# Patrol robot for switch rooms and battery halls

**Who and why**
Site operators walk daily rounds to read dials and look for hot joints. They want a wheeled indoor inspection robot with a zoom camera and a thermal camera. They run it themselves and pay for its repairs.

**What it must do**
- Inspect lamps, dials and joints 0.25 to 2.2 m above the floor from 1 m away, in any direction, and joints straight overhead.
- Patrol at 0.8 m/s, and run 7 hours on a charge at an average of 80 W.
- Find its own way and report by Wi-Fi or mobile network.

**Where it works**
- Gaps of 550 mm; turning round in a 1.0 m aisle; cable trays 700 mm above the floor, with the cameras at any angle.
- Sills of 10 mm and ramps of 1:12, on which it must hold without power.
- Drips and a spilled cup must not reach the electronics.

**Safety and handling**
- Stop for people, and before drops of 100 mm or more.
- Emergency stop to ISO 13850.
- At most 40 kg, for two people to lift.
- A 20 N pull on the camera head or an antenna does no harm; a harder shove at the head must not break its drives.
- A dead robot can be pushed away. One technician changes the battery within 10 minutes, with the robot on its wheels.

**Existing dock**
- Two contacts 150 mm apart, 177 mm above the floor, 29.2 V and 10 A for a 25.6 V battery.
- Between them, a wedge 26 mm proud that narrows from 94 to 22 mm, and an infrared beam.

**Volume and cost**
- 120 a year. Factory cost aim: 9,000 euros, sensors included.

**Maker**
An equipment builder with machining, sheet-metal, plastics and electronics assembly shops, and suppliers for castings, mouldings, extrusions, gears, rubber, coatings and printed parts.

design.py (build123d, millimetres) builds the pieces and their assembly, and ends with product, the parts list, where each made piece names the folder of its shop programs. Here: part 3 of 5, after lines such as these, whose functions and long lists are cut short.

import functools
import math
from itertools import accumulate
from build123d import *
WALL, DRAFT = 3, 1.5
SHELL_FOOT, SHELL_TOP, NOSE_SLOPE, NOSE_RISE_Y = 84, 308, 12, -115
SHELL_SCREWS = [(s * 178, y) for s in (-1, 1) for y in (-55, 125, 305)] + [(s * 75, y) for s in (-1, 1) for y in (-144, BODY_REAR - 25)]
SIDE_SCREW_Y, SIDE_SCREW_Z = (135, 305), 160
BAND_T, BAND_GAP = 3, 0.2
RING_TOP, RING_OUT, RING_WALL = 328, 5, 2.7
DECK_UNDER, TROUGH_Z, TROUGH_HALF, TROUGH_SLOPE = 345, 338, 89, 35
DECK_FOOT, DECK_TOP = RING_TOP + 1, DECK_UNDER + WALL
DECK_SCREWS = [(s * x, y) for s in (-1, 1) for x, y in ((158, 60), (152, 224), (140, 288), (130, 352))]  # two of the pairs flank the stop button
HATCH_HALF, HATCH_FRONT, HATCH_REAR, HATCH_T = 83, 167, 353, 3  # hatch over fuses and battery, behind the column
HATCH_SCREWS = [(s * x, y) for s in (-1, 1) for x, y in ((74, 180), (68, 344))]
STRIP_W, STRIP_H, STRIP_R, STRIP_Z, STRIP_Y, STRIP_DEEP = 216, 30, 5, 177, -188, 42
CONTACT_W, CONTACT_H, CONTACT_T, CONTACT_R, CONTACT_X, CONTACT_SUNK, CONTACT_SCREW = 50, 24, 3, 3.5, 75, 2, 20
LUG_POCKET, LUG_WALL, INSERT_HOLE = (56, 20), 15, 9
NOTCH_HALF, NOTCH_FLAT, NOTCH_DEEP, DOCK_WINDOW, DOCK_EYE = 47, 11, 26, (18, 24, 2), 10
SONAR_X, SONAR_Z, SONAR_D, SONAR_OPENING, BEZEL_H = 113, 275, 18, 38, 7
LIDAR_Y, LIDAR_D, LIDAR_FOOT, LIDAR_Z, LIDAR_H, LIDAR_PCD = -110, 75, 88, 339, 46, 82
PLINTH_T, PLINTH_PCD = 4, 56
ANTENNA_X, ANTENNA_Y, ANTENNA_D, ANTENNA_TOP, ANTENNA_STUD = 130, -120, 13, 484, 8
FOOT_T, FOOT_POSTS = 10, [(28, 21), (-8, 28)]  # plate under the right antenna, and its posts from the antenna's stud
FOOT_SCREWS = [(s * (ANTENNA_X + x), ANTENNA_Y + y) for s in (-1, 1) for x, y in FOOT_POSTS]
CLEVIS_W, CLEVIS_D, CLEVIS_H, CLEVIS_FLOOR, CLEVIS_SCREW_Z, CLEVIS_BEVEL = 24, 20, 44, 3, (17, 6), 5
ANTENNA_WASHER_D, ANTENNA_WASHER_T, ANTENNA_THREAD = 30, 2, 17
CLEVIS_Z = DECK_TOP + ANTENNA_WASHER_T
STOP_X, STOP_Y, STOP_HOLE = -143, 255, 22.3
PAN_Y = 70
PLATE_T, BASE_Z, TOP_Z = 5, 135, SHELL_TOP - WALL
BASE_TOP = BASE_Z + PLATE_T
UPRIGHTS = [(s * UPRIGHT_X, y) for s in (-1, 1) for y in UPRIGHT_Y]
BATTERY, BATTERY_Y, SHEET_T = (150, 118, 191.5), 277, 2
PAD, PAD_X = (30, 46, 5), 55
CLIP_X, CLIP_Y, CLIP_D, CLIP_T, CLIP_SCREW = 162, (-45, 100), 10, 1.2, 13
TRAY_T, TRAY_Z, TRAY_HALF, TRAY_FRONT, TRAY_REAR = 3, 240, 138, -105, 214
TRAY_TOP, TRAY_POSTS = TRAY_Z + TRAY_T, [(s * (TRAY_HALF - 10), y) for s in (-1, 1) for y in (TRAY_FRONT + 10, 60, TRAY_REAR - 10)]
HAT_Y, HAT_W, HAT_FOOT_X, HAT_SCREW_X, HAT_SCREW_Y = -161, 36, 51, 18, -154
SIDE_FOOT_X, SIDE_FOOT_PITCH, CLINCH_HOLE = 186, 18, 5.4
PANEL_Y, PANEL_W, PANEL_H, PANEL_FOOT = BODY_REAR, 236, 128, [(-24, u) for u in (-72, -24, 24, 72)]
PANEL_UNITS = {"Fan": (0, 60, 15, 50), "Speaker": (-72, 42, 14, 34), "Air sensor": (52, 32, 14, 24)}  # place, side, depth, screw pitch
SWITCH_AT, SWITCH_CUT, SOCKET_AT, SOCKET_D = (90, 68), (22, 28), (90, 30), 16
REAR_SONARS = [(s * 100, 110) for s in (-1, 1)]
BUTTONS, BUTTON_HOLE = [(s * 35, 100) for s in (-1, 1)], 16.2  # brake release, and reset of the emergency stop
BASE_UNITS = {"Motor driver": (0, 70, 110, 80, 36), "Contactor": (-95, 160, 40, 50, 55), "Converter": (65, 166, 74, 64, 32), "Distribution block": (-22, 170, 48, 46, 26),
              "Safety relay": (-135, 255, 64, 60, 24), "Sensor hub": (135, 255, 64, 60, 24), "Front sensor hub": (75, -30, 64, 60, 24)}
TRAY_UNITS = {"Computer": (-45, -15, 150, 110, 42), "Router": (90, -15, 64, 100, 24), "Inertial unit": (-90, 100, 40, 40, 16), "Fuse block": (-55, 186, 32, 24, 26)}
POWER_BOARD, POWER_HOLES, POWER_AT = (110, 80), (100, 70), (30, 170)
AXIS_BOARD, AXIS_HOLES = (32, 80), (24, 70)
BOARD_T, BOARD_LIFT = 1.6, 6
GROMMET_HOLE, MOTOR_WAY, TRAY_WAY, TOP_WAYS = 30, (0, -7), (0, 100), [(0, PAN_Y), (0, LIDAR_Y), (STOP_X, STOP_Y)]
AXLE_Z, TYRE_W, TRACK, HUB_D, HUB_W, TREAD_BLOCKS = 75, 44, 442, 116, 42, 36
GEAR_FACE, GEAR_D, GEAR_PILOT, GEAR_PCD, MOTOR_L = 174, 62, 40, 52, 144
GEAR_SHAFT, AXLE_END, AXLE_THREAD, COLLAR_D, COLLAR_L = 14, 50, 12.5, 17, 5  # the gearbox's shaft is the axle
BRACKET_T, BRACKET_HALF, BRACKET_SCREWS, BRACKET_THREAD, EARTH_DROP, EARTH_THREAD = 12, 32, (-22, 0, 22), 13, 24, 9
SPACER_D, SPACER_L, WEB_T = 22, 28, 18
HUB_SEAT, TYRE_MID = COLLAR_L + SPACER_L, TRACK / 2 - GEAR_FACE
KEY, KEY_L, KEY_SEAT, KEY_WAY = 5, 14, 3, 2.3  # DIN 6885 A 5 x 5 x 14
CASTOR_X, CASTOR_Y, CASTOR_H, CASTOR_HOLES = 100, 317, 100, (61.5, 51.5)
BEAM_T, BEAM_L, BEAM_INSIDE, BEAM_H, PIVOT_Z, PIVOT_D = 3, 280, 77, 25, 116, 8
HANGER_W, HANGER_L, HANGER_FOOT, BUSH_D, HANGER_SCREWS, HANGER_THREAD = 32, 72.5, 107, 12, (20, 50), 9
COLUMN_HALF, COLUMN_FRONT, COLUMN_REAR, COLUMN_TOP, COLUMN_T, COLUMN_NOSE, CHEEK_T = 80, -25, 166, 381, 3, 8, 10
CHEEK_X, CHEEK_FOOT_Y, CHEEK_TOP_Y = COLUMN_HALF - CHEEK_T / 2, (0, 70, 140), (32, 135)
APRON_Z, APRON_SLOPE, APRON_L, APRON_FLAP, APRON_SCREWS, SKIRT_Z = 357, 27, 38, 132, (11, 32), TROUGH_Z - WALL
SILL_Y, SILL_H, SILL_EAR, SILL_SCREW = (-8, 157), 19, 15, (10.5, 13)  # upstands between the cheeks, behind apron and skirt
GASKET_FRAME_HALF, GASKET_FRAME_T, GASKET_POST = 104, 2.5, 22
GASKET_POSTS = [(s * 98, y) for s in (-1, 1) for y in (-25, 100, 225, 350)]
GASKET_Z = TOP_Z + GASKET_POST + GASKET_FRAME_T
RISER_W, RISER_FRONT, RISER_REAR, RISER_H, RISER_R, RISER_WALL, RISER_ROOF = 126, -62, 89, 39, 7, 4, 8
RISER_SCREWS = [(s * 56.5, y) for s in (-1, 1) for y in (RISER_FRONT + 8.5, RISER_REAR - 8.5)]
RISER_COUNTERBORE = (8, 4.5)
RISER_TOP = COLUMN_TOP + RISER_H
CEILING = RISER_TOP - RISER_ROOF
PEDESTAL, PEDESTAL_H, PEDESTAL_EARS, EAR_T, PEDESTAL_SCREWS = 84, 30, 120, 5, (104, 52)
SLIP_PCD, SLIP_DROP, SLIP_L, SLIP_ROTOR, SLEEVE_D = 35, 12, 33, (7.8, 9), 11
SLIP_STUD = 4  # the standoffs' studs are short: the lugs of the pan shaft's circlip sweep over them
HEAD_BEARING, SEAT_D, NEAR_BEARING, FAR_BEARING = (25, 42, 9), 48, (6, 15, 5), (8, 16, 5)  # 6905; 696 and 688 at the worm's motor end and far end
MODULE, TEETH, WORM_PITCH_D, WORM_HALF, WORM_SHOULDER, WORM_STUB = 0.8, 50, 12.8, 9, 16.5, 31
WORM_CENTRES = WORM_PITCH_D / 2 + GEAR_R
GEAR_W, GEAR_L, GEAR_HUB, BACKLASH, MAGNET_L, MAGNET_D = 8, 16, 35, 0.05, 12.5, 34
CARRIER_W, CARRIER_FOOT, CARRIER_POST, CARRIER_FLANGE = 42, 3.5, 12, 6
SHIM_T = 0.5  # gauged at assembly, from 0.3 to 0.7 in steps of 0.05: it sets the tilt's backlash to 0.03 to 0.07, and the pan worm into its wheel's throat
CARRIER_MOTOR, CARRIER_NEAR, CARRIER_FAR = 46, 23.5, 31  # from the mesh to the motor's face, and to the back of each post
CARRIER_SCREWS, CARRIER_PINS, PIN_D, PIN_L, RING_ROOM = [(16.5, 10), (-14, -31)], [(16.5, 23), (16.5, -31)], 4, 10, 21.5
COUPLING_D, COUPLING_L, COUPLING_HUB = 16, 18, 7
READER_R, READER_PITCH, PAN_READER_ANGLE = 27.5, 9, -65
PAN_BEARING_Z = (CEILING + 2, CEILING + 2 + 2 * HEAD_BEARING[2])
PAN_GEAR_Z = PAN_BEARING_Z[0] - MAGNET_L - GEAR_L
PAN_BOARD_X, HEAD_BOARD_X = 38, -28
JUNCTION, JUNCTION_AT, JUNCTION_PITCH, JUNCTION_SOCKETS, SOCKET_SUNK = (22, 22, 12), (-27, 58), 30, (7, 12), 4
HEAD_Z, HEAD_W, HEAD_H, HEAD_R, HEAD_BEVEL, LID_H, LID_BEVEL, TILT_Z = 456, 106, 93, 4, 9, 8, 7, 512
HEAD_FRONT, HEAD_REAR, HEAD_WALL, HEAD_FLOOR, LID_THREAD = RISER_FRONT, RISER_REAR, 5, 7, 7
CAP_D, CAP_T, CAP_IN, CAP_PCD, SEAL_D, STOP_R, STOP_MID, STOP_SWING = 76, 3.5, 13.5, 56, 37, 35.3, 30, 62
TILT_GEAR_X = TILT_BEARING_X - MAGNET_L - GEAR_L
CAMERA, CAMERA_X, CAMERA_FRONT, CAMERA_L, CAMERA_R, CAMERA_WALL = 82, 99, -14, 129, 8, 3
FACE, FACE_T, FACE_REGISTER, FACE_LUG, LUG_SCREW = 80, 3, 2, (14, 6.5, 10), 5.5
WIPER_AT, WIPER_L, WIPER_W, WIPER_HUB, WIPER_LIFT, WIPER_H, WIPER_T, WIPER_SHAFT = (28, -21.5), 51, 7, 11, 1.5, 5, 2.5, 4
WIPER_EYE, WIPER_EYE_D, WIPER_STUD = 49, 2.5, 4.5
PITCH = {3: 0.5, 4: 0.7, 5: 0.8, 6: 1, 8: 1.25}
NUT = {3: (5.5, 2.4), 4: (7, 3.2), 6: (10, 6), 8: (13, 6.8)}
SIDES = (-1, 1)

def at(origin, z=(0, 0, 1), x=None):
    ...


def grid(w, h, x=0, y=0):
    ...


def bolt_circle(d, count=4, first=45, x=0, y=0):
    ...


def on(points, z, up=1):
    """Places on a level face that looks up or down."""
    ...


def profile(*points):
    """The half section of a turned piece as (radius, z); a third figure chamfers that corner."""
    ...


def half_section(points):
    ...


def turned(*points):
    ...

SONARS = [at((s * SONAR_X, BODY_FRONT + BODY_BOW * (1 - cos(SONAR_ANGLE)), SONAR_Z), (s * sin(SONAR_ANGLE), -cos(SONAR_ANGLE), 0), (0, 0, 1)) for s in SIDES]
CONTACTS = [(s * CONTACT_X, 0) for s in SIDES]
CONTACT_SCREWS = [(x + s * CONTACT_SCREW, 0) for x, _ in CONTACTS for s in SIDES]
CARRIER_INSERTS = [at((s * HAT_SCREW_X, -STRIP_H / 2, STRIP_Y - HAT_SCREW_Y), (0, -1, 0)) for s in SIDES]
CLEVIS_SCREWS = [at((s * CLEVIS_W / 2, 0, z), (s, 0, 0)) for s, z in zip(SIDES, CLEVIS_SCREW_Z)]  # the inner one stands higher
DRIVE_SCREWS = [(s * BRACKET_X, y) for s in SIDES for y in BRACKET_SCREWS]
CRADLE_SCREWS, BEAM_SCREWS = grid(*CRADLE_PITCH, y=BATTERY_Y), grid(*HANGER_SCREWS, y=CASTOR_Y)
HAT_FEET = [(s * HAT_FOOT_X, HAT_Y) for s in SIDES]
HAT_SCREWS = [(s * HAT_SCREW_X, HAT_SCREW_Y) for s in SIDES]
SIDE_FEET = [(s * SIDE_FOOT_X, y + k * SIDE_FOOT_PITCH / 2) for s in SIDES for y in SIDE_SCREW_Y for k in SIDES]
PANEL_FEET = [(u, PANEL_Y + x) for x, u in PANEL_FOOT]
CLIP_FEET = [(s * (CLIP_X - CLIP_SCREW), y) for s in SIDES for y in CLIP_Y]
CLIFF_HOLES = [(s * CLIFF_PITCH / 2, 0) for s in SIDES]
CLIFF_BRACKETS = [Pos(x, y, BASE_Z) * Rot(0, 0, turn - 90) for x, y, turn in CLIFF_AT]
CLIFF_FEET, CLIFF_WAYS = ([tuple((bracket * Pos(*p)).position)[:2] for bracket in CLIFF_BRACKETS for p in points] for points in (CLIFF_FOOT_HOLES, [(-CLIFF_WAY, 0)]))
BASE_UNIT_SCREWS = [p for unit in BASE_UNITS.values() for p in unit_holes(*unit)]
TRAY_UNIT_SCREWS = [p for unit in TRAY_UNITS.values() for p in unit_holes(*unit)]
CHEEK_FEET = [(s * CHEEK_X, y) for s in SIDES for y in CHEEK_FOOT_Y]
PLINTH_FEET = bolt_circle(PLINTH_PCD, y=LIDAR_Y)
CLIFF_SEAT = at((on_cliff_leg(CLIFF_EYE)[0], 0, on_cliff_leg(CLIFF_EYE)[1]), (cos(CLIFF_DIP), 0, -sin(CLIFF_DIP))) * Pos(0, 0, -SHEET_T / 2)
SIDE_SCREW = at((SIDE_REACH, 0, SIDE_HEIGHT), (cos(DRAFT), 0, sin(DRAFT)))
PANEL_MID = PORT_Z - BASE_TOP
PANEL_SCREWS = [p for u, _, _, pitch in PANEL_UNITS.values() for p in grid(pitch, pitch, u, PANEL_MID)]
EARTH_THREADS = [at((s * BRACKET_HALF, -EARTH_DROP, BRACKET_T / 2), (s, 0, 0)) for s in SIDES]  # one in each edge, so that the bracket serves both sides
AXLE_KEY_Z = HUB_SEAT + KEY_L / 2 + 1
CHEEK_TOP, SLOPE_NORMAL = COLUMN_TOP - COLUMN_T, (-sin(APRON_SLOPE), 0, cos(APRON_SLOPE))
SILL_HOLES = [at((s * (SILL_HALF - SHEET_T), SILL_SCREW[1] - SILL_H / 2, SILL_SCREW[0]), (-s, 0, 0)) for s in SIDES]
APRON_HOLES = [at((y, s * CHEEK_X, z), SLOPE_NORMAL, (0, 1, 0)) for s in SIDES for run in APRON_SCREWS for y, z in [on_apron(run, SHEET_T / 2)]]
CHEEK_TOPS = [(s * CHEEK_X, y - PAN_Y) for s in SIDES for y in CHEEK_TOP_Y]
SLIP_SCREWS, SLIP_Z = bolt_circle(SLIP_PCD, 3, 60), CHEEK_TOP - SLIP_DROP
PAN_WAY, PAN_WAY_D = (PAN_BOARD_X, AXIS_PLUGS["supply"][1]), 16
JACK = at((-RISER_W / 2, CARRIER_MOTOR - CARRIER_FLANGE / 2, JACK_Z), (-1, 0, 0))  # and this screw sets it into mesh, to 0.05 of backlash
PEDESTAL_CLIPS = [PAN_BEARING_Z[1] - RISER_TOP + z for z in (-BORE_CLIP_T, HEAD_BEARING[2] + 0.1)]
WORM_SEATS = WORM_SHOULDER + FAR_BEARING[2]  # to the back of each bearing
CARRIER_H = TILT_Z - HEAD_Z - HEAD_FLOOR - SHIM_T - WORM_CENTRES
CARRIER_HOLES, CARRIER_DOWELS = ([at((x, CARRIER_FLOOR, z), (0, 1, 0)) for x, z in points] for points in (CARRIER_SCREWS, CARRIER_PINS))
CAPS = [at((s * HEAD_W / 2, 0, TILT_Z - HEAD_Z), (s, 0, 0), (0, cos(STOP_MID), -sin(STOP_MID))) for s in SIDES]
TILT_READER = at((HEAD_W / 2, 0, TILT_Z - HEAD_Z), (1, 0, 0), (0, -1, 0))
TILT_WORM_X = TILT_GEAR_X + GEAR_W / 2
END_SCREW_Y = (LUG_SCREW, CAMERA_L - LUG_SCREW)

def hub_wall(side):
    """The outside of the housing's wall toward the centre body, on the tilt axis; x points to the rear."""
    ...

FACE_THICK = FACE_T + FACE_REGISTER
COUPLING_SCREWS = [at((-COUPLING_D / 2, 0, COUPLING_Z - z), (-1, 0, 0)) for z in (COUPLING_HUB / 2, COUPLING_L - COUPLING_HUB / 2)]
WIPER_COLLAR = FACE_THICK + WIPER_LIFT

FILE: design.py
WIPER_END = WIPER_COLLAR + WIPER_H + WIPER_STUD


def make_wiper_shaft():
    """The nut holds the arm against the collar; the set screw bears on the flat."""
    r = WIPER_SHAFT / 2 - 0.01
    with BuildPart() as shaft:
        revolve(half_section(profile((0, 0.1), (r, 0.1), (r, WIPER_COLLAR - 1), (3, WIPER_COLLAR - 1), (3, WIPER_COLLAR), (r, WIPER_COLLAR), (r, WIPER_END, 0.4), (0, WIPER_END))), Axis.Z)
        with Locations((0, -2.5, WIPER_COLLAR + WIPER_H / 2)):
            Box(4, 2, WIPER_H - 1, mode=Mode.SUBTRACT)
    return shaft.part


def disc(d, thick, edge=0.2):
    return turned((0, 0), (d / 2, 0), (d / 2, thick, edge), (0, thick))


def lamp(d, length):
    return turned((0, 0), (d / 2, 0, 0.3), (d / 2, -FACE_THICK), (d / 2 + 0.6, -FACE_THICK), (d / 2 + 0.6, -length), (0, -length))


# ================================================================ castor, stepper motor and push button, from their data sheets
SWIVEL_CASTOR_PLATE_D = 75  # wheel diameter
SWIVEL_CASTOR_PLATE_W = 25  # tread width
SWIVEL_CASTOR_PLATE_H = 100  # total height, floor to plate top
SWIVEL_CASTOR_PLATE_PL = 77  # plate length
SWIVEL_CASTOR_PLATE_PW = 67  # plate width
SWIVEL_CASTOR_PLATE_PT = 2.5  # plate thickness
SWIVEL_CASTOR_PLATE_HX = 61.5  # bolt holes apart, along the plate's length
SWIVEL_CASTOR_PLATE_HY = 51.5  # bolt holes apart, along its width
SWIVEL_CASTOR_PLATE_HOLE = 8.2  # bolt hole
SWIVEL_CASTOR_PLATE_OFF = 30  # axle behind the swivel axis
SWIVEL_CASTOR_PLATE_HUB = 32  # hub length, between the fork's legs
SWIVEL_CASTOR_PLATE_AXLE = 8  # axle bolt
SWIVEL_CASTOR_PLATE_T = 2.5  # fork sheet thickness
SWIVEL_CASTOR_PLATE_RACE = 50  # diameter of the swivel bearing
SWIVEL_CASTOR_PLATE_RH = 9  # height of the swivel bearing


def make_swivel_castor_plate_plate():
    with BuildPart() as plate:
        with Locations((0, 0, -SWIVEL_CASTOR_PLATE_PT / 2)):
            Box(SWIVEL_CASTOR_PLATE_PL, SWIVEL_CASTOR_PLATE_PW, SWIVEL_CASTOR_PLATE_PT)
        fillet(plate.edges().filter_by(Axis.Z), 2.5 * SWIVEL_CASTOR_PLATE_PT)
        with GridLocations(SWIVEL_CASTOR_PLATE_HX, SWIVEL_CASTOR_PLATE_HY, 2, 2):
            Hole(SWIVEL_CASTOR_PLATE_HOLE / 2)
        with Locations((0, 0, -SWIVEL_CASTOR_PLATE_PT)):  # upper ball race
            Cone(0.36 * SWIVEL_CASTOR_PLATE_RACE, 0.46 * SWIVEL_CASTOR_PLATE_RACE, 0.45 * SWIVEL_CASTOR_PLATE_RH, rotation=(180, 0, 0), align=(Align.CENTER, Align.CENTER, Align.MIN))
        floor = SWIVEL_CASTOR_PLATE_PT + SWIVEL_CASTOR_PLATE_RH + SWIVEL_CASTOR_PLATE_T
        with Locations((0, 0, -floor / 2 - 0.2)):  # king pin, riveted under the fork
            Cylinder(SWIVEL_CASTOR_PLATE_AXLE / 2 + 1, floor + 0.4 - SWIVEL_CASTOR_PLATE_PT)
        with Locations((0, 0, -floor - 0.2)):
            Cone(0.8 * SWIVEL_CASTOR_PLATE_AXLE + 1, 0.6 * SWIVEL_CASTOR_PLATE_AXLE, 0.3 * SWIVEL_CASTOR_PLATE_AXLE, rotation=(180, 0, 0), align=(Align.CENTER, Align.CENTER, Align.MIN))
        Cylinder(0.8 * SWIVEL_CASTOR_PLATE_AXLE, SWIVEL_CASTOR_PLATE_PT, mode=Mode.SUBTRACT)  # the pin's head lies sunk in the plate
    return plate.part


def make_swivel_castor_plate_fork():
    top, axle = -SWIVEL_CASTOR_PLATE_PT - SWIVEL_CASTOR_PLATE_RH, SWIVEL_CASTOR_PLATE_D / 2 - SWIVEL_CASTOR_PLATE_H
    with BuildPart() as fork:
        with BuildSketch(Plane.YZ):  # bent sheet: a crown and two legs
            with Locations((0, top - SWIVEL_CASTOR_PLATE_H)):
                RectangleRounded(SWIVEL_CASTOR_PLATE_HUB + 2 * SWIVEL_CASTOR_PLATE_T, 2 * SWIVEL_CASTOR_PLATE_H, 2.5 * SWIVEL_CASTOR_PLATE_T)
                RectangleRounded(SWIVEL_CASTOR_PLATE_HUB, 2 * SWIVEL_CASTOR_PLATE_H - 2 * SWIVEL_CASTOR_PLATE_T, 1.5 * SWIVEL_CASTOR_PLATE_T, mode=Mode.SUBTRACT)
        extrude(amount=2 * SWIVEL_CASTOR_PLATE_D, both=True)
        with BuildSketch(Plane.XZ):  # outline from the side
            with Locations((-SWIVEL_CASTOR_PLATE_OFF, axle)):
                Circle(1.3 * SWIVEL_CASTOR_PLATE_AXLE)
            with Locations((0, top - SWIVEL_CASTOR_PLATE_RH / 2)):
                Rectangle(SWIVEL_CASTOR_PLATE_RACE, SWIVEL_CASTOR_PLATE_RH)
            make_hull()
        extrude(amount=SWIVEL_CASTOR_PLATE_D, both=True, mode=Mode.INTERSECT)
        with Locations((0, 0, top)):  # lower ball race
            Cone(SWIVEL_CASTOR_PLATE_RACE / 2, 0.46 * SWIVEL_CASTOR_PLATE_RACE, 0.5 * SWIVEL_CASTOR_PLATE_RH, align=(Align.CENTER, Align.CENTER, Align.MIN))
        with Locations((0, 0, top)):
            Cylinder(SWIVEL_CASTOR_PLATE_AXLE / 2 + 1.1, 3 * SWIVEL_CASTOR_PLATE_RH, mode=Mode.SUBTRACT)
        with Locations(Location((-SWIVEL_CASTOR_PLATE_OFF, 0, axle), (90, 0, 0))):
            Cylinder(SWIVEL_CASTOR_PLATE_AXLE / 2, SWIVEL_CASTOR_PLATE_HUB + 2 * SWIVEL_CASTOR_PLATE_T + 1.6 * SWIVEL_CASTOR_PLATE_AXLE)
        for side in (-1, 1):  # bolt head and nut
            with BuildSketch(Plane((-SWIVEL_CASTOR_PLATE_OFF, side * (SWIVEL_CASTOR_PLATE_HUB / 2 + SWIVEL_CASTOR_PLATE_T), axle), (1, 0, 0), (0, side, 0))):
                RegularPolygon(0.8 * SWIVEL_CASTOR_PLATE_AXLE, 6, major_radius=False)
            extrude(amount=0.65 * SWIVEL_CASTOR_PLATE_AXLE)
    return fork.part


def make_swivel_castor_plate_wheel():
    with BuildPart() as wheel:
        with Locations(Location((-SWIVEL_CASTOR_PLATE_OFF, 0, SWIVEL_CASTOR_PLATE_D / 2 - SWIVEL_CASTOR_PLATE_H), (90, 0, 0))):
            Cylinder(SWIVEL_CASTOR_PLATE_D / 2, SWIVEL_CASTOR_PLATE_W)
        fillet(wheel.edges().filter_by(GeomType.CIRCLE), 0.16 * SWIVEL_CASTOR_PLATE_W)
        for side in (-1, 1):
            with Locations(Location((-SWIVEL_CASTOR_PLATE_OFF, side * SWIVEL_CASTOR_PLATE_W / 2, SWIVEL_CASTOR_PLATE_D / 2 - SWIVEL_CASTOR_PLATE_H), (90, 0, 0))):
                Cylinder(0.38 * SWIVEL_CASTOR_PLATE_D, 0.06 * SWIVEL_CASTOR_PLATE_W, mode=Mode.SUBTRACT)  # the rim lies in from the tread
                Cylinder(0.33 * SWIVEL_CASTOR_PLATE_D, 0.6 * SWIVEL_CASTOR_PLATE_W, mode=Mode.SUBTRACT)
        with Locations(Location((-SWIVEL_CASTOR_PLATE_OFF, 0, SWIVEL_CASTOR_PLATE_D / 2 - SWIVEL_CASTOR_PLATE_H), (90, 0, 0))):
            Cylinder(0.9 * SWIVEL_CASTOR_PLATE_AXLE + 2, SWIVEL_CASTOR_PLATE_HUB - 0.4)
            Cylinder(SWIVEL_CASTOR_PLATE_AXLE / 2 + 0.1, 2 * SWIVEL_CASTOR_PLATE_HUB, mode=Mode.SUBTRACT)
    return wheel.part


STEPPER_NEMA_S = 42.3  # side of the square flange
STEPPER_NEMA_L = 34  # body length behind the flange's face
STEPPER_NEMA_P = 31  # pitch of the four screw holes
STEPPER_NEMA_HOLE = 3  # screw hole: thread's diameter (NEMA 8 to 17, tapped) or through hole (23, 34)
STEPPER_NEMA_DEEP = 4.5  # depth of the screw hole
STEPPER_NEMA_PILOT = 22  # centring boss's diameter
STEPPER_NEMA_PH = 2  # centring boss's height
STEPPER_NEMA_D = 5  # shaft diameter
STEPPER_NEMA_SL = 11  # shaft's length from the flange's face
STEPPER_NEMA_FLAT = 4.5  # from the flat, or the keyway's floor, to the shaft's far side; equal to D if round
STEPPER_NEMA_CUT = 5  # width of the flat or keyway
STEPPER_NEMA_CL = 8  # length of the flat or keyway from the shaft's end
STEPPER_NEMA_FRONT = 8  # front end cap's thickness
STEPPER_NEMA_REAR = 9  # rear end cap's thickness
STEPPER_NEMA_CH = 4.5  # chamfer of the four corners
STEPPER_NEMA_HEAD = 0  # room cut in the corners for screw heads, radius; 0 if the holes are tapped
STEPPER_NEMA_WIRE = 1.2  # lead's outer diameter


def stepper_nema_helper(top, tall):
    """A length of the body behind the flange, with room for the screw heads."""
    with BuildPart() as block:
        with Locations((0, 0, top - tall / 2)):
            Box(STEPPER_NEMA_S, STEPPER_NEMA_S, tall)
        chamfer(block.edges().filter_by(Axis.Z), STEPPER_NEMA_CH)
        if STEPPER_NEMA_HEAD:
            for a in (45, 135, 225, 315):
                with Locations(Location((0, 0, 0), (0, 0, a)) * Location((STEPPER_NEMA_P * 0.7071, 0, top - tall / 2))):
                    Cylinder(STEPPER_NEMA_HEAD, tall, mode=Mode.SUBTRACT)
                    Box(STEPPER_NEMA_S, 2 * STEPPER_NEMA_HEAD, tall, align=(Align.MIN, Align.CENTER, Align.CENTER), mode=Mode.SUBTRACT)
    return block.part

def make_stepper_nema_caps():
    with BuildPart() as caps:
        with Locations((0, 0, -STEPPER_NEMA_FRONT / 2)):
            Box(STEPPER_NEMA_S, STEPPER_NEMA_S, STEPPER_NEMA_FRONT)
        chamfer(caps.edges().filter_by(Axis.Z), STEPPER_NEMA_CH)
        with Locations((0, 0, STEPPER_NEMA_PH / 2)):
            Cylinder(STEPPER_NEMA_PILOT / 2, STEPPER_NEMA_PH)
        with Locations((0, 0, STEPPER_NEMA_PH)):
            Hole(STEPPER_NEMA_D / 2 + 0.1, STEPPER_NEMA_PH + STEPPER_NEMA_FRONT - 1)
            CounterBoreHole(STEPPER_NEMA_D / 2 + 0.1, STEPPER_NEMA_D * 0.9, 0.6, STEPPER_NEMA_PH + 1)  # shallow recess in front of the bearing
        with Locations(*[(x, y, 0) for x in (-STEPPER_NEMA_P / 2, STEPPER_NEMA_P / 2) for y in (-STEPPER_NEMA_P / 2, STEPPER_NEMA_P / 2)]):
            Hole(STEPPER_NEMA_HOLE / 2, STEPPER_NEMA_DEEP)
        add(stepper_nema_helper(STEPPER_NEMA_REAR - STEPPER_NEMA_L, STEPPER_NEMA_REAR))
        with Locations((0, -STEPPER_NEMA_S / 2, STEPPER_NEMA_REAR * 0.6 - STEPPER_NEMA_L)):
            Box(4 * STEPPER_NEMA_WIRE + 1.5, 4, STEPPER_NEMA_WIRE + 1.5, mode=Mode.SUBTRACT)  # where the leads come out
        if not STEPPER_NEMA_HEAD:
            with Locations(*[(x, y, -STEPPER_NEMA_L + 0.6) for x in (-STEPPER_NEMA_P / 2, STEPPER_NEMA_P / 2) for y in (-STEPPER_NEMA_P / 2, STEPPER_NEMA_P / 2)]):
                Cylinder((STEPPER_NEMA_S - STEPPER_NEMA_P) / 4, 1.2, mode=Mode.SUBTRACT)  # the case screws' heads lie in these
    return caps.part


def make_stepper_nema_stator():
    return stepper_nema_helper(-STEPPER_NEMA_FRONT, STEPPER_NEMA_L - STEPPER_NEMA_FRONT - STEPPER_NEMA_REAR)


def make_stepper_nema_shaft():
    low = 1.2 - STEPPER_NEMA_FRONT
    with BuildPart() as shaft:
        with Locations((0, 0, (STEPPER_NEMA_SL + low) / 2)):
            Cylinder(STEPPER_NEMA_D / 2, STEPPER_NEMA_SL - low)
        chamfer(shaft.edges().group_by(Axis.Z)[-1], 0.06 * STEPPER_NEMA_D)
        if STEPPER_NEMA_FLAT < STEPPER_NEMA_D:
            with Locations((0, STEPPER_NEMA_FLAT - STEPPER_NEMA_D / 2, STEPPER_NEMA_SL - STEPPER_NEMA_CL / 2)):
                Box(STEPPER_NEMA_CUT, STEPPER_NEMA_D, STEPPER_NEMA_CL, align=(Align.CENTER, Align.MIN, Align.CENTER), mode=Mode.SUBTRACT)
    return shaft.part


def make_stepper_nema_leads():
    with BuildPart() as leads:  # the first 12 mm of about 300
        with Locations(*[Location((k * STEPPER_NEMA_WIRE * 1.05, -STEPPER_NEMA_S / 2 - 5, STEPPER_NEMA_REAR * 0.6 - STEPPER_NEMA_L), (90, 0, 0)) for k in (-1.5, -0.5, 0.5, 1.5)]):
            Cylinder(STEPPER_NEMA_WIRE / 2, 14)
    return leads.part


PANEL_PUSH_BUTTON_BARREL = 16  # barrel thread, major diameter
PANEL_PUSH_BUTTON_HEAD = 18  # head diameter
PANEL_PUSH_BUTTON_HEAD_H = 2  # head height
PANEL_PUSH_BUTTON_BUTTON = 12  # button diameter
PANEL_PUSH_BUTTON_RAISE = 0.3  # how far the button stands above the head
PANEL_PUSH_BUTTON_TRAVEL = 2.5  # button travel
PANEL_PUSH_BUTTON_THREAD_L = 15  # threaded length behind the panel's front
PANEL_PUSH_BUTTON_DEPTH = 26  # depth behind the panel's front, without the tabs
PANEL_PUSH_BUTTON_TABS = [[-4.0, 0], [0, 0], [4.0, 0]]  # tabs' places, x and y
PANEL_PUSH_BUTTON_TAB_L = 7  # tab length
PANEL_PUSH_BUTTON_NUT = 18  # nut across flats
PANEL_PUSH_BUTTON_PANEL = 2  # panel thickness for which the nut is drawn
PANEL_PUSH_BUTTON_RING = []  # diameter of the light ring, on lit sizes


def make_panel_push_button_body():
    with BuildPart() as body:
        with Locations((0, 0, PANEL_PUSH_BUTTON_HEAD_H / 2)):
            Cylinder(PANEL_PUSH_BUTTON_HEAD / 2, PANEL_PUSH_BUTTON_HEAD_H)
        chamfer(body.edges().sort_by(Axis.Z)[-1], 0.8)
        with Locations((0, 0, -PANEL_PUSH_BUTTON_THREAD_L / 2)):
            Cylinder(PANEL_PUSH_BUTTON_BARREL / 2, PANEL_PUSH_BUTTON_THREAD_L)
        with Locations((0, 0, -PANEL_PUSH_BUTTON_DEPTH / 2)):
            Cylinder(PANEL_PUSH_BUTTON_BARREL / 2 - 1, PANEL_PUSH_BUTTON_DEPTH)  # plastic switch block
        with Locations(*[(x, y, -PANEL_PUSH_BUTTON_DEPTH - PANEL_PUSH_BUTTON_TAB_L / 2) for x, y in PANEL_PUSH_BUTTON_TABS]):
            Box(0.5, 2.2 if PANEL_PUSH_BUTTON_BARREL < 14 else 2.8, PANEL_PUSH_BUTTON_TAB_L)
        with Locations(*[Location((x, y, -PANEL_PUSH_BUTTON_DEPTH - PANEL_PUSH_BUTTON_TAB_L + 2), (0, 90, 0)) for x, y in PANEL_PUSH_BUTTON_TABS]):
            Cylinder(0.6, 1, mode=Mode.SUBTRACT)
        for ring in PANEL_PUSH_BUTTON_RING:  # light ring round the button
            with Locations((0, 0, PANEL_PUSH_BUTTON_HEAD_H)):
                Cylinder(ring / 2, 0.5, mode=Mode.SUBTRACT)
        with Locations((0, 0, PANEL_PUSH_BUTTON_HEAD_H - 2.6 - PANEL_PUSH_BUTTON_TRAVEL)):
            Cylinder(PANEL_PUSH_BUTTON_BUTTON / 2 + 0.1, 9, align=(Align.CENTER, Align.CENTER, Align.MIN), mode=Mode.SUBTRACT)
    return body.part


def make_panel_push_button_button():
    with BuildPart() as button:
        with Locations((0, 0, PANEL_PUSH_BUTTON_HEAD_H - 2.5)):
            Cylinder(PANEL_PUSH_BUTTON_BUTTON / 2, 2.5 + PANEL_PUSH_BUTTON_RAISE, align=(Align.CENTER, Align.CENTER, Align.MIN))
        fillet(button.edges().sort_by(Axis.Z)[-1], 0.25)
    return button.part


def make_panel_push_button_nut():
    with BuildPart() as nut:
        with BuildSketch(Plane.XY.offset(-PANEL_PUSH_BUTTON_PANEL)):
            RegularPolygon(PANEL_PUSH_BUTTON_NUT / 2, 6, major_radius=False)
            Circle(PANEL_PUSH_BUTTON_BARREL / 2 + 0.04, mode=Mode.SUBTRACT)
        extrude(amount=-3)
    return nut.part


# ================================================================ where each copy stands; left before right, pan before tilt
FLIP = Rot(180, 0, 0)
DRIVES = [at((s * GEAR_FACE, 0, AXLE_Z), (s, 0, 0), (0, s, 0)) for s in SIDES]
CASTORS = [Pos(s * CASTOR_X, CASTOR_Y, CASTOR_H) * Rot(0, 0, -90) for s in SIDES]
CASTOR_AXLE = Pos(-SWIVEL_CASTOR_PLATE_OFF, 0, SWIVEL_CASTOR_PLATE_D / 2 - CASTOR_H)
PIVOT = at((0, CASTOR_Y, PIVOT_Z), (0, -1, 0))
CASTOR_BOLTS = [p for s in SIDES for p in grid(*CASTOR_HOLES, s * CASTOR_X, CASTOR_Y)]
PANEL = at((0, PANEL_Y, BASE_TOP), x=(0, 1, 0))
SIDE_BRACKETS = [at((s * SIDE_FOOT_X, y, BASE_TOP), x=(s, 0, 0)) for s in SIDES for y in SIDE_SCREW_Y]
BATTERY_SEAT = Pos(0, BATTERY_Y, BASE_TOP)
CLIPS = [at((s * CLIP_X, y, BASE_TOP), x=(-s, 0, 0)) for s in SIDES for y in CLIP_Y]
CLIFFS = [bracket * CLIFF_SEAT for bracket in CLIFF_BRACKETS]
STRIP = at((0, STRIP_Y, STRIP_Z), (0, -1, 0))
CLEVISES = [at((s * ANTENNA_X, ANTENNA_Y, CLEVIS_Z), x=(s, 0, 0)) for s in SIDES]
SILLS = [at((0, y, SKIRT_Z + SILL_H / 2), (0, -1, 0)) for y in SILL_Y]
ALONG_Y = Rot(0, 0, 90)
PAN, HEAD = Pos(0, PAN_Y, 0), Pos(0, PAN_Y, HEAD_Z)
TILT = at((0, PAN_Y, TILT_Z), (1, 0, 0))
CARRIERS = [at((-WORM_CENTRES, PAN_Y, CEILING - SHIM_T - CARRIER_H), (0, -1, 0), (-1, 0, 0)), at((TILT_WORM_X, PAN_Y, TILT_Z - WORM_CENTRES), (0, -1, 0))]
WORMS = [carrier * Rot(0, 0, turn) for carrier, turn in zip(CARRIERS, (180, 270))]
STEPPERS = [carrier * Pos(0, 0, -CARRIER_MOTOR) * Rot(0, 0, -90) for carrier in CARRIERS]
GEARS = [PAN * Pos(0, 0, PAN_GEAR_Z), TILT * Pos(0, 0, TILT_GEAR_X)]
HEAD_CAPS = [HEAD * cap for cap in CAPS]
READERS = [PAN * Pos(0, 0, CEILING) * Rot(0, 0, PAN_READER_ANGLE), HEAD * TILT_READER * Pos(0, 0, -HEAD_WALL)]
BOARD_SEATS = [at((PAN_BOARD_X, PAN_Y, CEILING), (0, 0, -1), (-1, 0, 0)), Pos(HEAD_BOARD_X, PAN_Y, HEAD_Z + HEAD_FLOOR)]
POWER_SEAT, JUNCTION_SEAT = Pos(*POWER_AT, TRAY_TOP), HEAD * Pos(*JUNCTION_AT, HEAD_FLOOR)
HOUSINGS = [Pos(s * CAMERA_X, CAMERA_FRONT, TILT_Z) for s in SIDES]
WALLS = [housing * hub_wall(s) for housing, s in zip(HOUSINGS, SIDES)]
HUBS = [wall * Pos(0, 0, -CAMERA_WALL) * FLIP for wall in WALLS]
THERMAL, ZOOM = [housing * at((0, 0, 0), (0, -1, 0)) for housing in HOUSINGS]
WIPER = ZOOM * Pos(*WIPER_AT, FACE_T + WIPER_LIFT)


def each(frames, *places):
    """Each place in each frame; a number is a distance along the frame's z."""
    return [frame * (place if isinstance(place, Location) else Pos(0, 0, place)) for frame in frames for place in places]


def on_panel(u, z, depth=0):
    return PANEL * at((SHEET_T / 2 - depth, u, z), (1, 0, 0))


def behind(u, z, depth):
    return on_panel(u, z, depth) * FLIP


def made(material, finish, places):
    return {"material": material, "finish": finish}, places


def bought(name, places, material=None, finish=None, grams=None, **more):
    return {"bought": name, **{k: v for k, v in dict(material=material, finish=finish, grams=grams).items() if v}, **more}, places


def threads(size, points, start, end, male=False, pitch=None):
    return [{"male": male, "d": size, "pitch": pitch or PITCH[size], "from": [x, y, start], "to": [x, y, end]} for x, y in points]


def side_threads(size, places, deep):
    return [{"male": False, "d": size, "pitch": PITCH[size], "from": list(place.position), "to": list((place * Pos(0, 0, -deep)).position)} for place in places]


def standoff_threads(size, height, stud):
    return threads(size, [(0, 0)], -1.5 * PITCH[size], -stud, True) + threads(size, [(0, 0)], height, height - min(2 * size, height - 1.5))


def unit_place(name):
    return [Pos(*BASE_UNITS[name][:2], BASE_TOP) if name in BASE_UNITS else Pos(*TRAY_UNITS[name][:2], TRAY_TOP)]


def behind_panel(name, what, grams):
    u, _, _, pitch = PANEL_UNITS[name]
    return bought(what, [on_panel(u, PANEL_MID, SHEET_T)], "PBT-GF30", "black plastic", grams, threads=threads(3, grid(pitch, pitch), 0, -7.5))


BAR, SHEET, STEEL, WHITE, BLACK = "aluminium 6061-T6", "aluminium 5052-H32", "steel C45", "#d9dad4 paint", "#141416 plastic"
ANODISED = "black anodised"
GEAR_MOTOR = "brushless planetary gear motor 62 mm, 24 V 100 W, 25:1, 120 rpm, 6 N m, with 1024-line encoder, spring-applied brake of 0.12 N m, and wheel shaft 14 x 50 in two ball bearings for 500 N"
STEPPER = "NEMA stepper motor 17, 42 x 34, D shaft 5 x 11, 0.26 N m"
CASTOR = "swivel castor, top plate 77 x 67, 75 x 25 polyurethane, 75 kg"
LIDAR = "lidar scanner 360 degrees, 30 m, 12 V 3 W, Ethernet"
STOP = "low-profile emergency stop switch, flat 30 mm head, for a 22 mm hole, twist release, 2 NC"
BUTTON = "panel push button 16 mm, momentary, flush, 3 A"
SENSOR_HUB = "range sensor controller for six sensors, 12 V 2 W, CAN, with stop contact"
SLIP = "capsule slip ring 22 mm, 18 ways of 2 A, for Ethernet"
ENCODER = "magnetic ring encoder, 25 bore, with home index, 5 V"
WIPER_SERVO = "wiper servo gear motor 16 mm, 5 V, 0.2 N m, with potentiometer"
HEAD_BALLS = "ball bearing 6905-2RS, 25 x 42 x 9"
NEAR_BEARINGS, FAR_BEARINGS = each(CARRIERS, -WORM_SEATS), each(CARRIERS, WORM_SHOULDER)
SONAR_SEATS = each(SONARS, BEZEL_H - 4) + [on_panel(*p) for p in REAR_SONARS]
BUTTON_SEATS, BUTTON_JOBS = [on_panel(*p) for p in BUTTONS], ("brake release button", "reset button")
EARTH_WASHERS = [drive * place for drive, place in zip(DRIVES, EARTH_THREADS[::-1])]
HEAD_BEARINGS = each([PAN], *PAN_BEARING_Z) + each(HEAD_CAPS, -CAP_IN)
BOARD_POSTS = each([POWER_SEAT], *on(grid(*POWER_HOLES), 0)) + each(BOARD_SEATS, *on(grid(*AXIS_HOLES), 0))
SHELL_WASHERS, PEDESTAL_WASHERS = on(SHELL_SCREWS, SHELL_TOP + RING_WALL), each([PAN], *on(grid(*PEDESTAL_SCREWS), RISER_TOP + EAR_T))
SIDE_WASHERS = each(SIDE_BRACKETS, SIDE_SCREW * Pos(0, 0, WALL))
SLIP_WASHERS, LUGS = each([PAN], *on(SLIP_SCREWS, SLIP_Z - 2.5, -1)), each([STRIP], *on(CONTACT_SCREWS[::3], -LUG_WALL - NUT[3][1], -1))
SHADE_POSTS = each(HOUSINGS, *on([(0, y) for y in END_SCREW_Y], CAMERA / 2))

PIECES = {
    # ---- frame
    "Base plate": made(SHEET, ANODISED, [Pos(0, 0, BASE_Z)]),
    "Top plate": made(SHEET, "aluminium", [Pos(0, 0, TOP_Z)]),
    "Upright": made("aluminium 6063-T6", "aluminium", on(UPRIGHTS, BASE_TOP)),
    "Upright screw, thread lock": bought("ISO4762 M5x16", on(UPRIGHTS, BASE_Z, -1) + on(UPRIGHTS, TOP_Z)),
    "Battery tray": made(SHEET, "aluminium", [BATTERY_SEAT]),
    "Battery tray screw, thread lock": bought("ISO7380 M4x10", on(CRADLE_SCREWS, BASE_TOP + PLATE_T)),
    "Battery": bought("LiFePO4 battery pack 25.6 V 25 Ah with protection board, thermistor, RS485 and handle", [BATTERY_SEAT], "ABS", "#27408b plastic", 5800),
    "Battery pad": made("foam", "dark grey", on([(s * PAD_X, BATTERY_Y) for s in SIDES], TROUGH_Z - HATCH_T)),
    "Tray standoff": bought("male-female hexagon standoff M5 x 100 + 8, 8 across flats, steel", on(TRAY_POSTS, BASE_TOP), "steel", "zinc steel", 43, threads=standoff_threads(5, TRAY_Z - BASE_TOP, 8)),
    "Electronics tray": made(SHEET, "aluminium", [Pos(0, 0, TRAY_Z)]),
    "Tray screw, thread lock": bought("ISO7380 M5x12", on(TRAY_POSTS, TRAY_TOP)),
    "Cable clip": bought("nylon P-clip 10 mm, 10 wide, M4, black", CLIPS, "PA6", "black plastic", 0.85),
    "Clip screw": bought("ISO7380 M4x8", on(CLIP_FEET, BASE_TOP + 2 * CLIP_T)),
    "Contact bracket": made(SHEET, "aluminium", [Pos(0, HAT_Y, BASE_TOP)]),
    "Shell bracket": made("steel DC01", "zinc steel", SIDE_BRACKETS),
    "Clinch nut": bought("CLINCH M4", each(SIDE_BRACKETS, SIDE_SCREW * Pos(0, 0, -SHEET_T) * FLIP)),
    "Service panel": made(SHEET, "dark grey paint", [PANEL]),
    "Bracket screw": bought("ISO7380 M4x8", on(HAT_FEET + SIDE_FEET + PANEL_FEET, BASE_TOP + SHEET_T)),
    "Plate grommet": bought("rubber grommet 24 for a 30 hole in 5 mm plate", [Pos(*MOTOR_WAY, BASE_TOP), *on(TOP_WAYS, TOP_Z)], "rubber", "black rubber", 4),
    "Tray grommet": bought("rubber grommet 24 for a 30 hole in 3 mm sheet", [Pos(*TRAY_WAY, TRAY_TOP)], "rubber", "black rubber", 3),
    # ---- wheel drives
    "Drive bracket": made(BAR, ANODISED, DRIVES),
    "Drive screw, thread lock": bought("ISO4762 M6x16", on(DRIVE_SCREWS, BASE_TOP)),
    "Earthing washer": bought("ISO7089 M4", EARTH_WASHERS),
    "Earthing screw, thread lock": bought("ISO7380 M4x8", each(EARTH_WASHERS, 0.8)),  # takes an antistatic strap where the floor asks for one
    "Gear motor": bought(GEAR_MOTOR, DRIVES, "steel", "black paint", 2050, threads=threads(5, bolt_circle(GEAR_PCD), 0, -10)),
    "Gear motor shaft": bought(GEAR_MOTOR, DRIVES, "steel", "ground steel", 100, threads=threads(5, [(0, 0)], AXLE_END, AXLE_END - AXLE_THREAD)),
    "Gear motor screw, thread lock": bought("ISO4762 M5x20", each(DRIVES, *on(bolt_circle(GEAR_PCD), BRACKET_T))),
    "Axle spacer": made("stainless steel 303", "stainless steel", each(DRIVES, COLLAR_L)),
    "Key": bought("parallel key DIN 6885 A 5 x 5 x 14", each(DRIVES, Pos(GEAR_SHAFT / 2 - KEY_SEAT, 0, AXLE_KEY_Z)), STEEL, "ground steel", 2.5),
    "Wheel hub": made(BAR, "aluminium", each(DRIVES, TYRE_MID)),
    "Tyre": made("rubber NR", "black rubber", [at((s * TRACK / 2, 0, AXLE_Z), (1, 0, 0)) for s in SIDES]),
    "Wheel washer": bought("shaft end washer M5, 5.5 x 22 x 2", each(DRIVES, HUB_SEAT + WEB_T), "steel", "zinc steel", 5),
    "Wheel bolt, thread lock": bought("ISO7380 M5x12", each(DRIVES, HUB_SEAT + WEB_T + 2)),
    # ---- castors
    "Beam hanger": made(BAR, "aluminium", [PIVOT]),
    "Hanger screw, thread lock": bought("ISO10642 M5x12", on(BEAM_SCREWS, BASE_TOP)),
    "Pivot bush": bought("flanged sintered bush 8 x 12 x 12, flange 16 x 2", each([PIVOT, PIVOT * FLIP], HANGER_L / 2), "sintered bronze", "bronze", 7),
    "Castor beam": made("mild steel S235", "black paint", [Pos(0, CASTOR_Y, CASTOR_H) * ALONG_Y]),
    "Pivot screw": bought("shoulder screw 8 x 80, M6, ISO 7379, 12.9", each([PIVOT], BEAM_INSIDE / 2 + BEAM_T), "steel", "blackened steel", 40, threads=threads(6, [(0, 0)], -BEAM_INSIDE - BEAM_T, -BEAM_INSIDE - BEAM_T - 11, True)),
    "Pivot nut": bought("ISO7040 M6", each([PIVOT * FLIP], BEAM_INSIDE / 2 + BEAM_T)),
    "Castor plate": bought(CASTOR, each(CASTORS, ALONG_Y), "zinc steel", "zinc steel", 153),
    "Castor fork": bought(CASTOR, CASTORS, "zinc steel", "zinc steel", 194),
    "Castor wheel": bought(CASTOR, CASTORS, "TPU", "grey", 87),
    "Castor screw, thread lock": bought("ISO7380 M8x16", on(CASTOR_BOLTS, CASTOR_H + BEAM_T)),
    "Castor nut": bought("ISO4032 M8", on(CASTOR_BOLTS, CASTOR_H - 2.5, -1)),
    # ---- electrics
    "Motor driver": bought("two-channel brushless motor driver 24 V 2 x 15 A, CAN, with inputs for ramped stop, forward inhibit, reverse inhibit and brake release, and two brake outputs",
                           unit_place("Motor driver"), "aluminium", ANODISED, 480),
    "Contactor": bought("DC contactor 50 A, coil 24 V 2 W", unit_place("Contactor"), "PBT-GF30", "grey plastic", 190),
    "Converter": bought("DC-DC converter 18 to 36 V in, 12 V 6 A out", unit_place("Converter"), "aluminium", "aluminium", 270),
    "Distribution block": bought("12 V distribution block, five outputs with resettable fuses of 3, 2, 1, 1 and 0.5 A", unit_place("Distribution block"), "PBT-GF30", BLACK, 60),
    "Fuse block": bought("fuse holder with 30 A blade fuse", unit_place("Fuse block"), "PBT-GF30", BLACK, 35),
    "Computer": bought("fanless computer 12 V 25 W with Ethernet, CAN, RS485 and I/O", unit_place("Computer"), "aluminium", "dark grey paint", 950),
    "Router": bought("Wi-Fi and 4G router with five-port Ethernet switch, 12 V 4 W", unit_place("Router"), "steel", "black paint", 260),
    "Inertial unit": bought("inertial sensor unit 5 V", unit_place("Inertial unit"), "aluminium", "#c0281e paint", 50),
    "Safety relay": bought("two-channel safety relay, 17 to 30 V, contacts of 6 A, two instant and one delayed 0.6 s, with reset input", unit_place("Safety relay"), "PA6", "#e6c11c plastic", 160),
    "Sensor hub": bought(SENSOR_HUB, unit_place("Sensor hub"), "PA6", "grey plastic", 90),
    "Front sensor hub": bought(SENSOR_HUB, unit_place("Front sensor hub"), "PA6", "grey plastic", 90),
    "Cliff bracket": made(SHEET, "aluminium", CLIFF_BRACKETS),
    "Cliff bracket screw, thread lock": bought("ISO7380 M4x8", on(CLIFF_FEET, BASE_Z - SHEET_T, -1)),
    "Cliff sensor": bought("time-of-flight range sensor, 2 degree beam, 0.1 to 8 m, 100 Hz, 5 V", CLIFFS, "ABS", BLACK, 10, threads=threads(3, CLIFF_HOLES, 0, -7)),
    "Cliff sensor screw": bought("ISO7380 M3x8", each(CLIFFS, *on(CLIFF_HOLES, SHEET_T))),
    "Cliff grommet": bought("rubber grommet 6 for a 12 hole in 5 mm plate", on(CLIFF_WAYS, BASE_TOP), "rubber", "black rubber", 1),
    "Unit screw, thread lock": bought("ISO7380 M4x8", on(BASE_UNIT_SCREWS, BASE_TOP + 3)),
    "Tray unit screw, thread lock": bought("ISO7380 M3x6", on(TRAY_UNIT_SCREWS, TRAY_TOP + 3)),
    "Power board": made("FR4", "green", each([POWER_SEAT], BOARD_LIFT)),
    "Axis board": made("FR4", "green", each(BOARD_SEATS, BOARD_LIFT)),
    "Board standoff": bought("male-female hexagon standoff M3 x 6 + 6, 5.5 across flats, brass", BOARD_POSTS, "brass", "brass", 1.41, threads=standoff_threads(3, BOARD_LIFT, 6)),
    "Board screw": bought("ISO7380 M3x5", each(BOARD_POSTS, BOARD_LIFT + BOARD_T)),
    "Fan": behind_panel("Fan", "fan 60 x 15, 12 V 1.5 W", 45),
    "Speaker": behind_panel("Speaker", "speaker 42 mm, 4 ohm 3 W", 40),
    "Air sensor": behind_panel("Air sensor", "gas and smoke sensor module with microphone, 12 V, RS485", 20),
    "Panel screw": bought("ISO7380 M3x8", [on_panel(*p) for p in PANEL_SCREWS]),
    "Main switch": bought("rocker switch 30 A 24 V, snap-in 22 x 28", [on_panel(*SWITCH_AT)], "PA6", "red plastic", 18),
    "Charge socket": bought("panel socket 16 mm, 2 poles, 10 A", [on_panel(*SOCKET_AT)], "brass", "chrome", 15, threads=threads(SOCKET_D, [(0, 0)], 0, -10, True, 1)),
    "Socket nut": bought("panel nut M16 x 1", [on_panel(*SOCKET_AT, SHEET_T) * FLIP], "brass", "chrome", 3, threads=threads(SOCKET_D, [(0, 0)], 0, 3, False, 1)),
    "Panel button": bought(BUTTON, BUTTON_SEATS, "stainless steel 304", "stainless steel", 13.7, threads=threads(PANEL_PUSH_BUTTON_BARREL, [(0, 0)], 0, -PANEL_PUSH_BUTTON_THREAD_L, True, 1)),
    "Panel button cap": bought(BUTTON, BUTTON_SEATS, "stainless steel 304", "stainless steel", 2.3),
    "Panel button nut": bought("panel nut M16 x 1, 18 across flats", BUTTON_SEATS, "brass", "chrome", 2.4, threads=threads(PANEL_PUSH_BUTTON_BARREL, [(0, 0)], -SHEET_T, -SHEET_T - 3, False, 1)),
    # ---- covers and their fittings
    "Shell": made("ABS", "#17b0d8 plastic", [Pos()]),
    "Band": made("acrylic", BLACK, [Pos()]),
    "Band tape": bought("double-sided acrylic foam tape 12 x 2", [Pos()], "foam", "dark grey", 9),
    "Light ring": made("PC", "#d3d9da plastic", [Pos()]),
    "Light tape": bought("side-bending constant-current LED tape, 20 to 30 V, 8 W", [Pos(0, 0, SHELL_TOP + RING_WALL)], "PVC", "white plastic", 35),
    "Deck": made("ABS", BLACK, [Pos()]),
    "Shell washer": bought("ISO7089 M4", SHELL_WASHERS + SIDE_WASHERS),
    "Shell screw": bought("ISO7380 M4x12", each(SHELL_WASHERS, 0.8)),
    "Side screw": bought("ISO7380 M4x8", each(SIDE_WASHERS, 0.8)),
    "Deck standoff": bought("male-female hexagon standoff M4 x 40 + 8, 7 across flats, brass", on(DECK_SCREWS, TOP_Z), "brass", "brass", 14.43, threads=standoff_threads(4, DECK_UNDER - TOP_Z, 8)),
    "Short standoff": bought("male-female hexagon standoff M4 x 30 + 8, 7 across flats, brass", on(PLINTH_FEET + FOOT_SCREWS + HATCH_SCREWS, TOP_Z), "brass", "brass", 10.82,
                             threads=standoff_threads(4, LIDAR_Z - PLINTH_T - TOP_Z, 8)),
    "Deck screw": bought("ISO7380 M4x10", on(DECK_SCREWS, DECK_TOP), finish="blackened steel"),
    "Gasket standoff": bought("male-female hexagon standoff M4 x 22 + 8, 7 across flats, brass", on(GASKET_POSTS, TOP_Z), "brass", "brass", 7.9, threads=standoff_threads(4, GASKET_POST, 8)),
    "Gasket frame": made(SHEET, "aluminium", [Pos(0, 0, GASKET_Z)]),
    "Gasket frame screw, thread lock": bought("ISO7380 M4x10", on(GASKET_POSTS, GASKET_Z)),
    "Deck gasket": made("foam", "black rubber", [Pos(0, 0, GASKET_Z)]),
    "Deck hatch": made(SHEET, ANODISED, [Pos(0, 0, TROUGH_Z)]),
    "Hatch screw": bought("ISO7380 M4x10", on(HATCH_SCREWS, TROUGH_Z), finish="blackened steel"),
    "Contact carrier": made("ABS V0", BLACK, [STRIP]),
    "Carrier insert": bought("INSERT M4x6", each([STRIP], *CARRIER_INSERTS)),
    "Carrier screw": bought("ISO7380 M4x8", on(HAT_SCREWS, STRIP_Z - STRIP_H / 2 - SHEET_T, -1)),
    "Contact plate": made("phosphor bronze", "bronze", each([STRIP], *on(CONTACTS, -CONTACT_SUNK))),
    "Contact screw": bought("ISO10642 M3x25", each([STRIP], *on(CONTACT_SCREWS, CONTACT_T - CONTACT_SUNK)), "brass", "brass"),
    "Contact nut": bought("ISO4032 M3", each([STRIP], *on(CONTACT_SCREWS, -LUG_WALL, -1)), "brass", "brass"),
    "Contact lug": bought("ring terminal M3", LUGS, "copper", "tin", 0.2),  # between two nuts, so that no plastic lies in the clamp
    "Lug nut": bought("ISO4032 M3", each(LUGS, 0.6), "brass", "brass"),
    "Dock window": made("acrylic", "#1d1518 plastic", each([STRIP], -NOTCH_DEEP - DOCK_WINDOW[2])),
    "Dock receiver": bought("infrared docking receiver 10 mm, 5 V", each([STRIP * FLIP], NOTCH_DEEP + DOCK_WINDOW[2] + 0.5), "ABS", BLACK, 4),
    "Sonar bezel": made("acetal (POM)", "#1b1c20 plastic", SONARS),
    "Sonar": bought("ultrasonic range sensor M18, 12 V, RS485", SONAR_SEATS, "PBT-GF30", "#2a2a2e plastic", 22, threads=threads(SONAR_D, [(0, 0)], 0, -32, True, 1)),
    "Sonar nut": bought("panel nut M18 x 1", each(SONARS, Pos(0, 0, -BAND_T - 0.15) * FLIP) + [behind(*p, SHEET_T) for p in REAR_SONARS], "PA6", BLACK, 2, threads=threads(SONAR_D, [(0, 0)], 0, 4, False, 1)),
    "Lidar plinth": made(SHEET, ANODISED, [Pos(0, LIDAR_Y, LIDAR_Z)]),
    "Plinth screw": bought("ISO10642 M4x10", on(PLINTH_FEET, LIDAR_Z)),
    "Lidar gasket": made("foam", "black rubber", [Pos(0, LIDAR_Y, LIDAR_Z)]),
    "Lidar": bought(LIDAR, [Pos(0, LIDAR_Y, LIDAR_Z)], "PC", "#0e0f14 plastic", 190),
    "Lidar cap": bought(LIDAR, [Pos(0, LIDAR_Y, LIDAR_Z + LIDAR_H - 5)], "aluminium", "aluminium", 40),
    "Lidar screw": bought("ISO7380 M3x8", on(bolt_circle(LIDAR_PCD, y=LIDAR_Y), LIDAR_Z + 4), finish="blackened steel"),
    "Antenna clevis": made(BAR, "#ecece6 paint", CLEVISES),
    "Antenna washer": bought("flat rubber washer 9 x 30 x 2", each(CLEVISES, -ANTENNA_WASHER_T), "rubber EPDM", "black rubber", 1.5),
    "Antenna": bought("glass-fibre antenna 13 x 131, Wi-Fi and 4G, M8 bulkhead", each(CLEVISES, CLEVIS_FLOOR), "PBT-GF30", "#e4eaf4 plastic", 30, threads=threads(ANTENNA_STUD, [(0, 0)], 0, -ANTENNA_THREAD, True)),
    "Antenna foot": made(BAR, "aluminium", [clevis * Pos(0, 0, DECK_UNDER - CLEVIS_Z - FOOT_T / 2) * Rot(turn, 0, 0) for clevis, turn in zip(CLEVISES, (180, 0))]),
    "Foot screw": bought("ISO7380 M4x20", on(FOOT_SCREWS, DECK_TOP), finish="blackened steel"),
    "Clevis screw": bought("ISO7380 M3x6", each(each(CLEVISES, *CLEVIS_SCREWS), ANTENNA_D / 2 + 6 - CLEVIS_W / 2)),
    "Emergency stop body": bought(STOP, [Pos(STOP_X, STOP_Y, DECK_TOP)], "PA6", "#e0a030 plastic", 30, threads=threads(22, [(0, 0)], 0, -14, True, 1.5)),
    "Emergency stop head": bought(STOP, [Pos(STOP_X, STOP_Y, DECK_TOP)], "PA6", "#c0201a plastic", 9),
    "Emergency stop nut": bought("panel nut M22 x 1.5", on([(STOP_X, STOP_Y)], DECK_UNDER, -1), "PA6", "grey plastic", 4, threads=threads(22, [(0, 0)], 0, 6, False, 1.5)),
    # ---- column
    "Column cheek": made(BAR, WHITE, [Pos(s * CHEEK_X, 0, 0) * ALONG_Y for s in SIDES]),
    "Cheek screw, thread lock": bought("ISO4762 M5x12", on(CHEEK_FEET, TOP_Z - PLATE_T, -1)),
    "Column sill": made(SHEET, "aluminium", SILLS),
    "Sill screw, thread lock": bought("ISO7380 M4x10", each(SILLS, *SILL_HOLES)),
    "Column apron": made(SHEET, WHITE, [ALONG_Y]),
    "Apron screw": bought("ISO7380 M3x8", each([ALONG_Y], *APRON_HOLES)),

    "Column top": made(SHEET, WHITE, [Pos(0, PAN_Y, COLUMN_TOP) * ALONG_Y]),
    "Column grommet": bought("rubber grommet 10 for a 16 hole in 3 mm sheet", each([PAN], Pos(*PAN_WAY, COLUMN_TOP)), "rubber", "black rubber", 1),
    "Column screw": bought("ISO7380 M5x12", each([PAN], *on(CHEEK_TOPS, COLUMN_TOP))),
    "Pan housing": made(BAR, WHITE, each([PAN], COLUMN_TOP)),
    "Pan housing screw": bought("ISO4762 M4x40", each([PAN], *on(RISER_SCREWS, RISER_TOP - RISER_COUNTERBORE[1]))),
    "Column nut": bought("CLINCH M4", each([PAN], *on(RISER_SCREWS, CHEEK_TOP, -1))),
    "Pan base": made(BAR, WHITE, each([PAN], RISER_TOP)),
    "Pan base washer": bought("ISO7089 M6", PEDESTAL_WASHERS),
    "Pan base screw": bought("ISO4762 M6x14", each(PEDESTAL_WASHERS, 1.6)),
    "Slip ring standoff": bought(f"male-female hexagon standoff M3 x {SLIP_DROP} + {SLIP_STUD}, 5.5 across flats, brass", each([PAN], *on(SLIP_SCREWS, CHEEK_TOP, -1)), "brass", "brass", 2.6, threads=standoff_threads(3, SLIP_DROP, SLIP_STUD)),
    "Slip ring": bought(SLIP, each([PAN], SLIP_Z), "PC", BLACK, 30),
    "Slip ring rotor": bought(SLIP, each([PAN], SLIP_Z), "PC", BLACK, 5),
    "Slip ring sleeve": bought("silicone tube 7 x 11, 21 long", each([PAN], SLIP_Z + 2), "silicone rubber", "white", 1.3),  # turns the rotor without loading its bearings
    "Slip ring washer": bought("large washer ISO 7093 M3, 3.2 x 9 x 0.8", SLIP_WASHERS, "steel", "zinc steel", 0.35),
    "Slip ring screw": bought("ISO7380 M3x8", each(SLIP_WASHERS, 0.8)),
    # ---- pan and tilt drives
    "Pan shaft": made(STEEL, "nickel", [HEAD]),
    "Tilt shaft": made(STEEL, "nickel", [TILT]),
    "Shaft grommet": bought("oval rubber cable bush 16 x 8", [TILT], "rubber", "black rubber", 0.5),
    "Head bearing inner": bought(HEAD_BALLS, HEAD_BEARINGS, "steel", "ground steel", 14),
    "Head bearing outer": bought(HEAD_BALLS, HEAD_BEARINGS, "steel", "ground steel", 28),
    "Bearing spacer": made(BAR, "aluminium", each([PAN], PAN_BEARING_Z[0] + HEAD_BEARING[2])),
    "Pan bore circlip": bought("bore circlip DIN 472 42 x 1.75", each([PAN * Pos(0, 0, RISER_TOP)], *PEDESTAL_CLIPS), "spring steel", "blackened steel", 5, flexible=True),
    "Pan shaft circlip": bought("shaft circlip DIN 471 25 x 1.2", each([PAN], PAN_GEAR_Z - 1.25), "spring steel", "blackened steel", 2, flexible=True),
    "Pan seal": bought("rotary shaft seal 30 x 42 x 6, type A, nbr", each([PAN], RISER_TOP + PEDESTAL_H - 6), "rubber NBR", "black rubber", 8),
    "Tilt seal": bought("rotary shaft seal 25 x 37 x 7, type A, nbr", each(HEAD_CAPS, CAP_T - 7), "rubber NBR", "black rubber", 7),
    "Worm wheel": bought("throated worm wheel, module 0.8, 50 teeth, right hand, for a 12.8 worm; bore 25", GEARS, "phosphor bronze", "bronze", 85),  # it runs in grease
    "Torque limiter": bought("tolerance ring 25 x 8 x 0.2 for a shaft groove, slipping at 4 to 5.5 N m", each(GEARS, GEAR_L / 2), "stainless spring steel 301", "stainless steel", 1, flexible=True),
    "Worm": made("case-hardening steel 16MnCr5", "ground steel", WORMS),
    "Worm coupling": bought("Oldham coupling 16 x 18, bores 5 and 6, 0.7 N m", WORMS, "aluminium", "aluminium", 7, threads=side_threads(3, COUPLING_SCREWS, 5)),
    "Coupling set screw, thread lock": bought("ISO4026 M3x4", each(WORMS, *[place * Pos(0, 0, r + 4 - COUPLING_D / 2) for place, r in zip(COUPLING_SCREWS, (NEAR_BEARING[0] / 2, STEPPER_NEMA_FLAT - STEPPER_NEMA_D / 2))])),
    "Worm carrier": made(BAR, "aluminium", CARRIERS),
    "Mesh shim": made("stainless steel 304", "stainless steel", each(CARRIERS, Plane.XZ.offset(CARRIER_H).location)),
    "Worm carrier screw, thread lock": bought("ISO4762 M4x10", each(CARRIERS, *CARRIER_HOLES)),
    "Carrier dowel": bought("ISO2338 4x10", each(each(CARRIERS[:1], CARRIER_DOWELS[0]) + each(CARRIERS[1:], *CARRIER_DOWELS), -PIN_L)),
    "Mesh screw, thread lock": bought("ISO4026 M4x16", each([PAN], Pos(0, 0, COLUMN_TOP) * JACK * Pos(0, 0, WORM_CENTRES + CARRIER_W / 2 + 16 - RISER_W / 2))),
    "Worm bearing inner": bought("BEARING 688", FAR_BEARINGS),
    "Worm bearing outer": bought("BEARING 688", FAR_BEARINGS),
    "Small worm bearing inner": bought("BEARING 696", NEAR_BEARINGS),
    "Small worm bearing outer": bought("BEARING 696", NEAR_BEARINGS),
